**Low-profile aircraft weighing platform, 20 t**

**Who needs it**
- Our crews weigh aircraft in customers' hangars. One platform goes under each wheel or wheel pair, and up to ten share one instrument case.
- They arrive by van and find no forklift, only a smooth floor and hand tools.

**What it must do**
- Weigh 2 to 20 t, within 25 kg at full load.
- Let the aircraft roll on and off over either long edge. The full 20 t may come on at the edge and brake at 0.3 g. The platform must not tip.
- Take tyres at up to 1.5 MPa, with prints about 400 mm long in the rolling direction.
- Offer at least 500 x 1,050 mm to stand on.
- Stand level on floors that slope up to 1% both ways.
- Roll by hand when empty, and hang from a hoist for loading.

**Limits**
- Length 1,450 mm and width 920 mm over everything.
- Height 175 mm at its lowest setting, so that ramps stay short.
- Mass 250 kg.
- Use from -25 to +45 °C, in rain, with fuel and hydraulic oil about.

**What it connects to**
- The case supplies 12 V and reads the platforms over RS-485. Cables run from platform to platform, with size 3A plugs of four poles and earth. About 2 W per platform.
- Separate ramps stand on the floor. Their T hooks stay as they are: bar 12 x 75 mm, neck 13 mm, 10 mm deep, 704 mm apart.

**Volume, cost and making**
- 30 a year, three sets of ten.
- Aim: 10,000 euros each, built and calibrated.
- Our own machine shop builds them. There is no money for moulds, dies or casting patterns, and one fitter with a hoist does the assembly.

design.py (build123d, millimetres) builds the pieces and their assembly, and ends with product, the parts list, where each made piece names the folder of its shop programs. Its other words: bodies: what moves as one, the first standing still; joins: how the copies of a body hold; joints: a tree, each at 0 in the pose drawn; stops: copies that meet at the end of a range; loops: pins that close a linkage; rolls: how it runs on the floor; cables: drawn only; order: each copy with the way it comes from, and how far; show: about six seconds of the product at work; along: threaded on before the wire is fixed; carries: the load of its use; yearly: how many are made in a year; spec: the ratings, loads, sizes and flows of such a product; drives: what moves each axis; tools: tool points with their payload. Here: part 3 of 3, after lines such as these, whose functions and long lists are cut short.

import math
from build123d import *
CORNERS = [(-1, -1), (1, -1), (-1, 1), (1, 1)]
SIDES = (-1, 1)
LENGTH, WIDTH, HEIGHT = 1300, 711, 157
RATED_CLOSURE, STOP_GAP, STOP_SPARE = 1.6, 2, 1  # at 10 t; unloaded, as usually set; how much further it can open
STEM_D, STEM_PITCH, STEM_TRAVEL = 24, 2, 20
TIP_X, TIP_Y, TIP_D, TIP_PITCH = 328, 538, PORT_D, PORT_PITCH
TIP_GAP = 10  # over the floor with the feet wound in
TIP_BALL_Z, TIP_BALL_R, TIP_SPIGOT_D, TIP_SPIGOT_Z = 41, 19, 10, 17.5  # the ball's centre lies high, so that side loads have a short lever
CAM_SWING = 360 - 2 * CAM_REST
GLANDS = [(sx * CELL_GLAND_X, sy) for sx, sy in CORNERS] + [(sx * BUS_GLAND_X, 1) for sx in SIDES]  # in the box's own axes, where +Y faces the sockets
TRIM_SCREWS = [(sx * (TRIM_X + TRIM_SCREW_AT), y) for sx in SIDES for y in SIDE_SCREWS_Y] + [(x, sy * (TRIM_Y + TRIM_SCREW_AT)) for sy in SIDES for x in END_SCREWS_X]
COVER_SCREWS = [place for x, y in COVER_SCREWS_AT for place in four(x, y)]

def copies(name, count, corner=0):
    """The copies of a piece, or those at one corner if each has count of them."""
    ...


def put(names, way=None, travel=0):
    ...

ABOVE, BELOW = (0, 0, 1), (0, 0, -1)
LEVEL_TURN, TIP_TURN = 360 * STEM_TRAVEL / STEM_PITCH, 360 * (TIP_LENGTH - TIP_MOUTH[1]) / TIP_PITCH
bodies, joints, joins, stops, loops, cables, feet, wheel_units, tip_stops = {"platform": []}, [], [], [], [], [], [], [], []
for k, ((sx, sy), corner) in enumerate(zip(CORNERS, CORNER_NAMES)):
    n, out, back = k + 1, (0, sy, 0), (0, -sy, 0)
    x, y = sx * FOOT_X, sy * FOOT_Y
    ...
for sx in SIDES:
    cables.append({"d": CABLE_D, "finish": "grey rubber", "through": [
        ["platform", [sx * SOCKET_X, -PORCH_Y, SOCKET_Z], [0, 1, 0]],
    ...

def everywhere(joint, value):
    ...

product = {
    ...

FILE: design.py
    # Supply: 12 V from the instrument case comes in at the left socket and goes on at the right one, with the RS-485 pair; 1.7 A for a chain of ten.
    # Rail 12 V, 0.17 A: from the bus terminals J5 and J6, through fuse F1 and diode D1, to the regulators U1 and U7 and the four stop sensors.
    # Analogue rail 5 V, 0.06 A: from U1 to the four bridges and the converter U2.
    # Logic rail 5 V, 0.15 A: from U7 to U2, the controller U3, the transceiver U4, the memory U5, the temperature sensor U6 and the isolating supply U8.
    # Bus rail 5 V, 0.04 to 0.1 A: from U8 to the isolated side of U4; R12 draws 33 mA all the time, over the 20 mA that U8 needs.
    # Load cells, 350 ohm and 14 mA each: one screened cable each, all of one length, to J1 to J4 and the four inputs of U2.
    # Stop sensors, 10 mA each: one three-core cable each, to J8 and J9 and four inputs of U3. A broken wire reads as a stop that is down.
    # Sockets: one screened cable each, to J5 and J6; R25 keeps U4 off the bus while U3 is in reset. There is no motor, brake, fan or stop button.
    # The case fuses the chain's supply; the last platform's free socket takes the cable set's 120 ohm terminating plug.
    # Every screened cable has four cores and its screen, on five terminals; on the bus the screen is the pair's common, and goes through the sockets' fifth contact.
    "cables": cables,
    "order": [
        put(["Body-1"]),
        *[put([f"{name}-{n}" for n in pair], (sx, 0, 0), 30) for name in ("Eye insert", "Eye bolt") for sx, pair in zip(SIDES, ((1, 3), (2, 4)))],
        put(copies("Overload stop", 4), BELOW, 80),
        *[put([f"Lock screw-{k + 1}", f"Lock tip-{k + 1}"], (sx, 0, 0), 95) for k, (sx, _) in enumerate(CORNERS)],
        *[step for n in range(1, 9) for step in ({"group": f"cell screw {n}", "steps": [put([f"Cell screw-{n}"]), put([f"Cell screw seal-{n}"], ABOVE, 15)]}, put([f"@cell screw {n}"], ABOVE, 135))],
        put(copies("Cell spacer", 4), BELOW, 100),
        put(copies("Spacer screw", 8), BELOW, 90),
        *feet,
        put(copies("Cell washer", 8), BELOW, 40),
        put(copies("Cell nut", 8), BELOW, 35),
        {"group": "electronics", "steps": [
            put(["Box-1"]), put(copies("Standoff", 4), BELOW, 40),
            *[put([f"Cable gland-{k + 1}" for k, (_, side) in enumerate(GLANDS) if side == sy], (0, -sy, 0), 10) for sy in SIDES], put(copies("Twin gland", 2), (0, 1, 0), 10),
            put(["Board-1"], BELOW, 30), put(copies("Board screw", 4), BELOW, 30), put(["Box gasket-1"], BELOW, 10)]},
        put(["@electronics"], BELOW, 80),
        put(copies("Box screw", 4), BELOW, 90),
        *[put([f"Socket {part}-{n}" for part in ("housing", "cover", "lever", "grip")], (0, -1, 0), 60) for n in (1, 2)],
        put(copies("Socket nut", 2), (0, 1, 0), 15),
        put(copies("Socket grommet", 2), (0, 1, 0), 15),
        put(copies("Stop sensor", 4), BELOW, 20),
        put(copies("Sensor screw", 8), BELOW, 25),
        put(["Box lid-1"], BELOW, 40),
        put(copies("Lid screw", 4), BELOW, 50),
        put(copies("Track grommet", 4), BELOW, 40),
        put(["Cable cover-1"], BELOW, 60),
        put(copies("Cover screw", len(COVER_SCREWS)), BELOW, 20),
        put(copies("Bracket dowel", 8), BELOW, 40),
        *wheel_units,
        put(copies("Bracket washer", 8), BELOW, 10),
        put(copies("Bracket bolt", 8), BELOW, 50),
        *tip_stops,
        put(["Mat-1"], ABOVE, 10),
        put(copies("Side trim", 2), ABOVE, 10),
        put(copies("End trim", 2), ABOVE, 10),
        put(copies("Trim screw", len(TRIM_SCREWS)), ABOVE, 20),
        put([*copies("Long hazard tape", 2), *copies("Short hazard tape", 4), *copies("Arrow plate", 4), "Number plate-1"], ABOVE, 10),
        put(copies("Plate screw", 2), ABOVE, 15),
        *[step for n in range(1, 5) for step in ({"group": f"cap {n}", "steps": [put([f"Cap-{n}"]), put([f"Cap seal-{n}"], BELOW, 20)]}, put([f"@cap {n}"], ABOVE, 30))],
    ],
    "show": [
        {"move": everywhere("lift", CAM_SWING), "seconds": 1},
        {"move": {"roll": 300}, "seconds": 1.2},
        {"move": everywhere("lift", 0), "seconds": 0.8},
        {"move": everywhere("level", LEVEL_TURN), "seconds": 1.2},
        {"move": everywhere("edge", 360 * (TIP_GAP + STEM_TRAVEL) / TIP_PITCH), "seconds": 1},
        {"move": everywhere("edge", 0), "seconds": 1},
        {"move": everywhere("weigh", RATED_CLOSURE / 2), "seconds": 0.6},
    ],
    "spec": {
        "grams": 220000,
        "size": [None, LENGTH, HEIGHT],  # the body is WIDTH wide, and the eyes stand beyond it
        "volts": 12,
        "watts": 2,
        "loads": [  # the four corners are alike
            {"on": "Wheel centre-1", "newtons": 1650, "way": ABOVE},  # three times a wheel's share of the empty platform
            {"on": "Eye bolt-1", "newtons": 1100, "way": ABOVE},  # hoisted with two slings taut
            {"on": "Anti-tip stop-1", "newtons": 98000, "way": ABOVE},  # half of a wheel that stands on the deck's edge
            {"on": "Anti-tip stop-1", "newtons": 102000, "way": [0.3, 0, 1], "at": [-TIP_X, -TIP_Y, TIP_BALL_Z]},  # the same, braked at 0.3 g
            {"joint": "near left lift", "newton_metres": 24},  # a hand's full force on an 8 mm spanner
        ],
    },
}
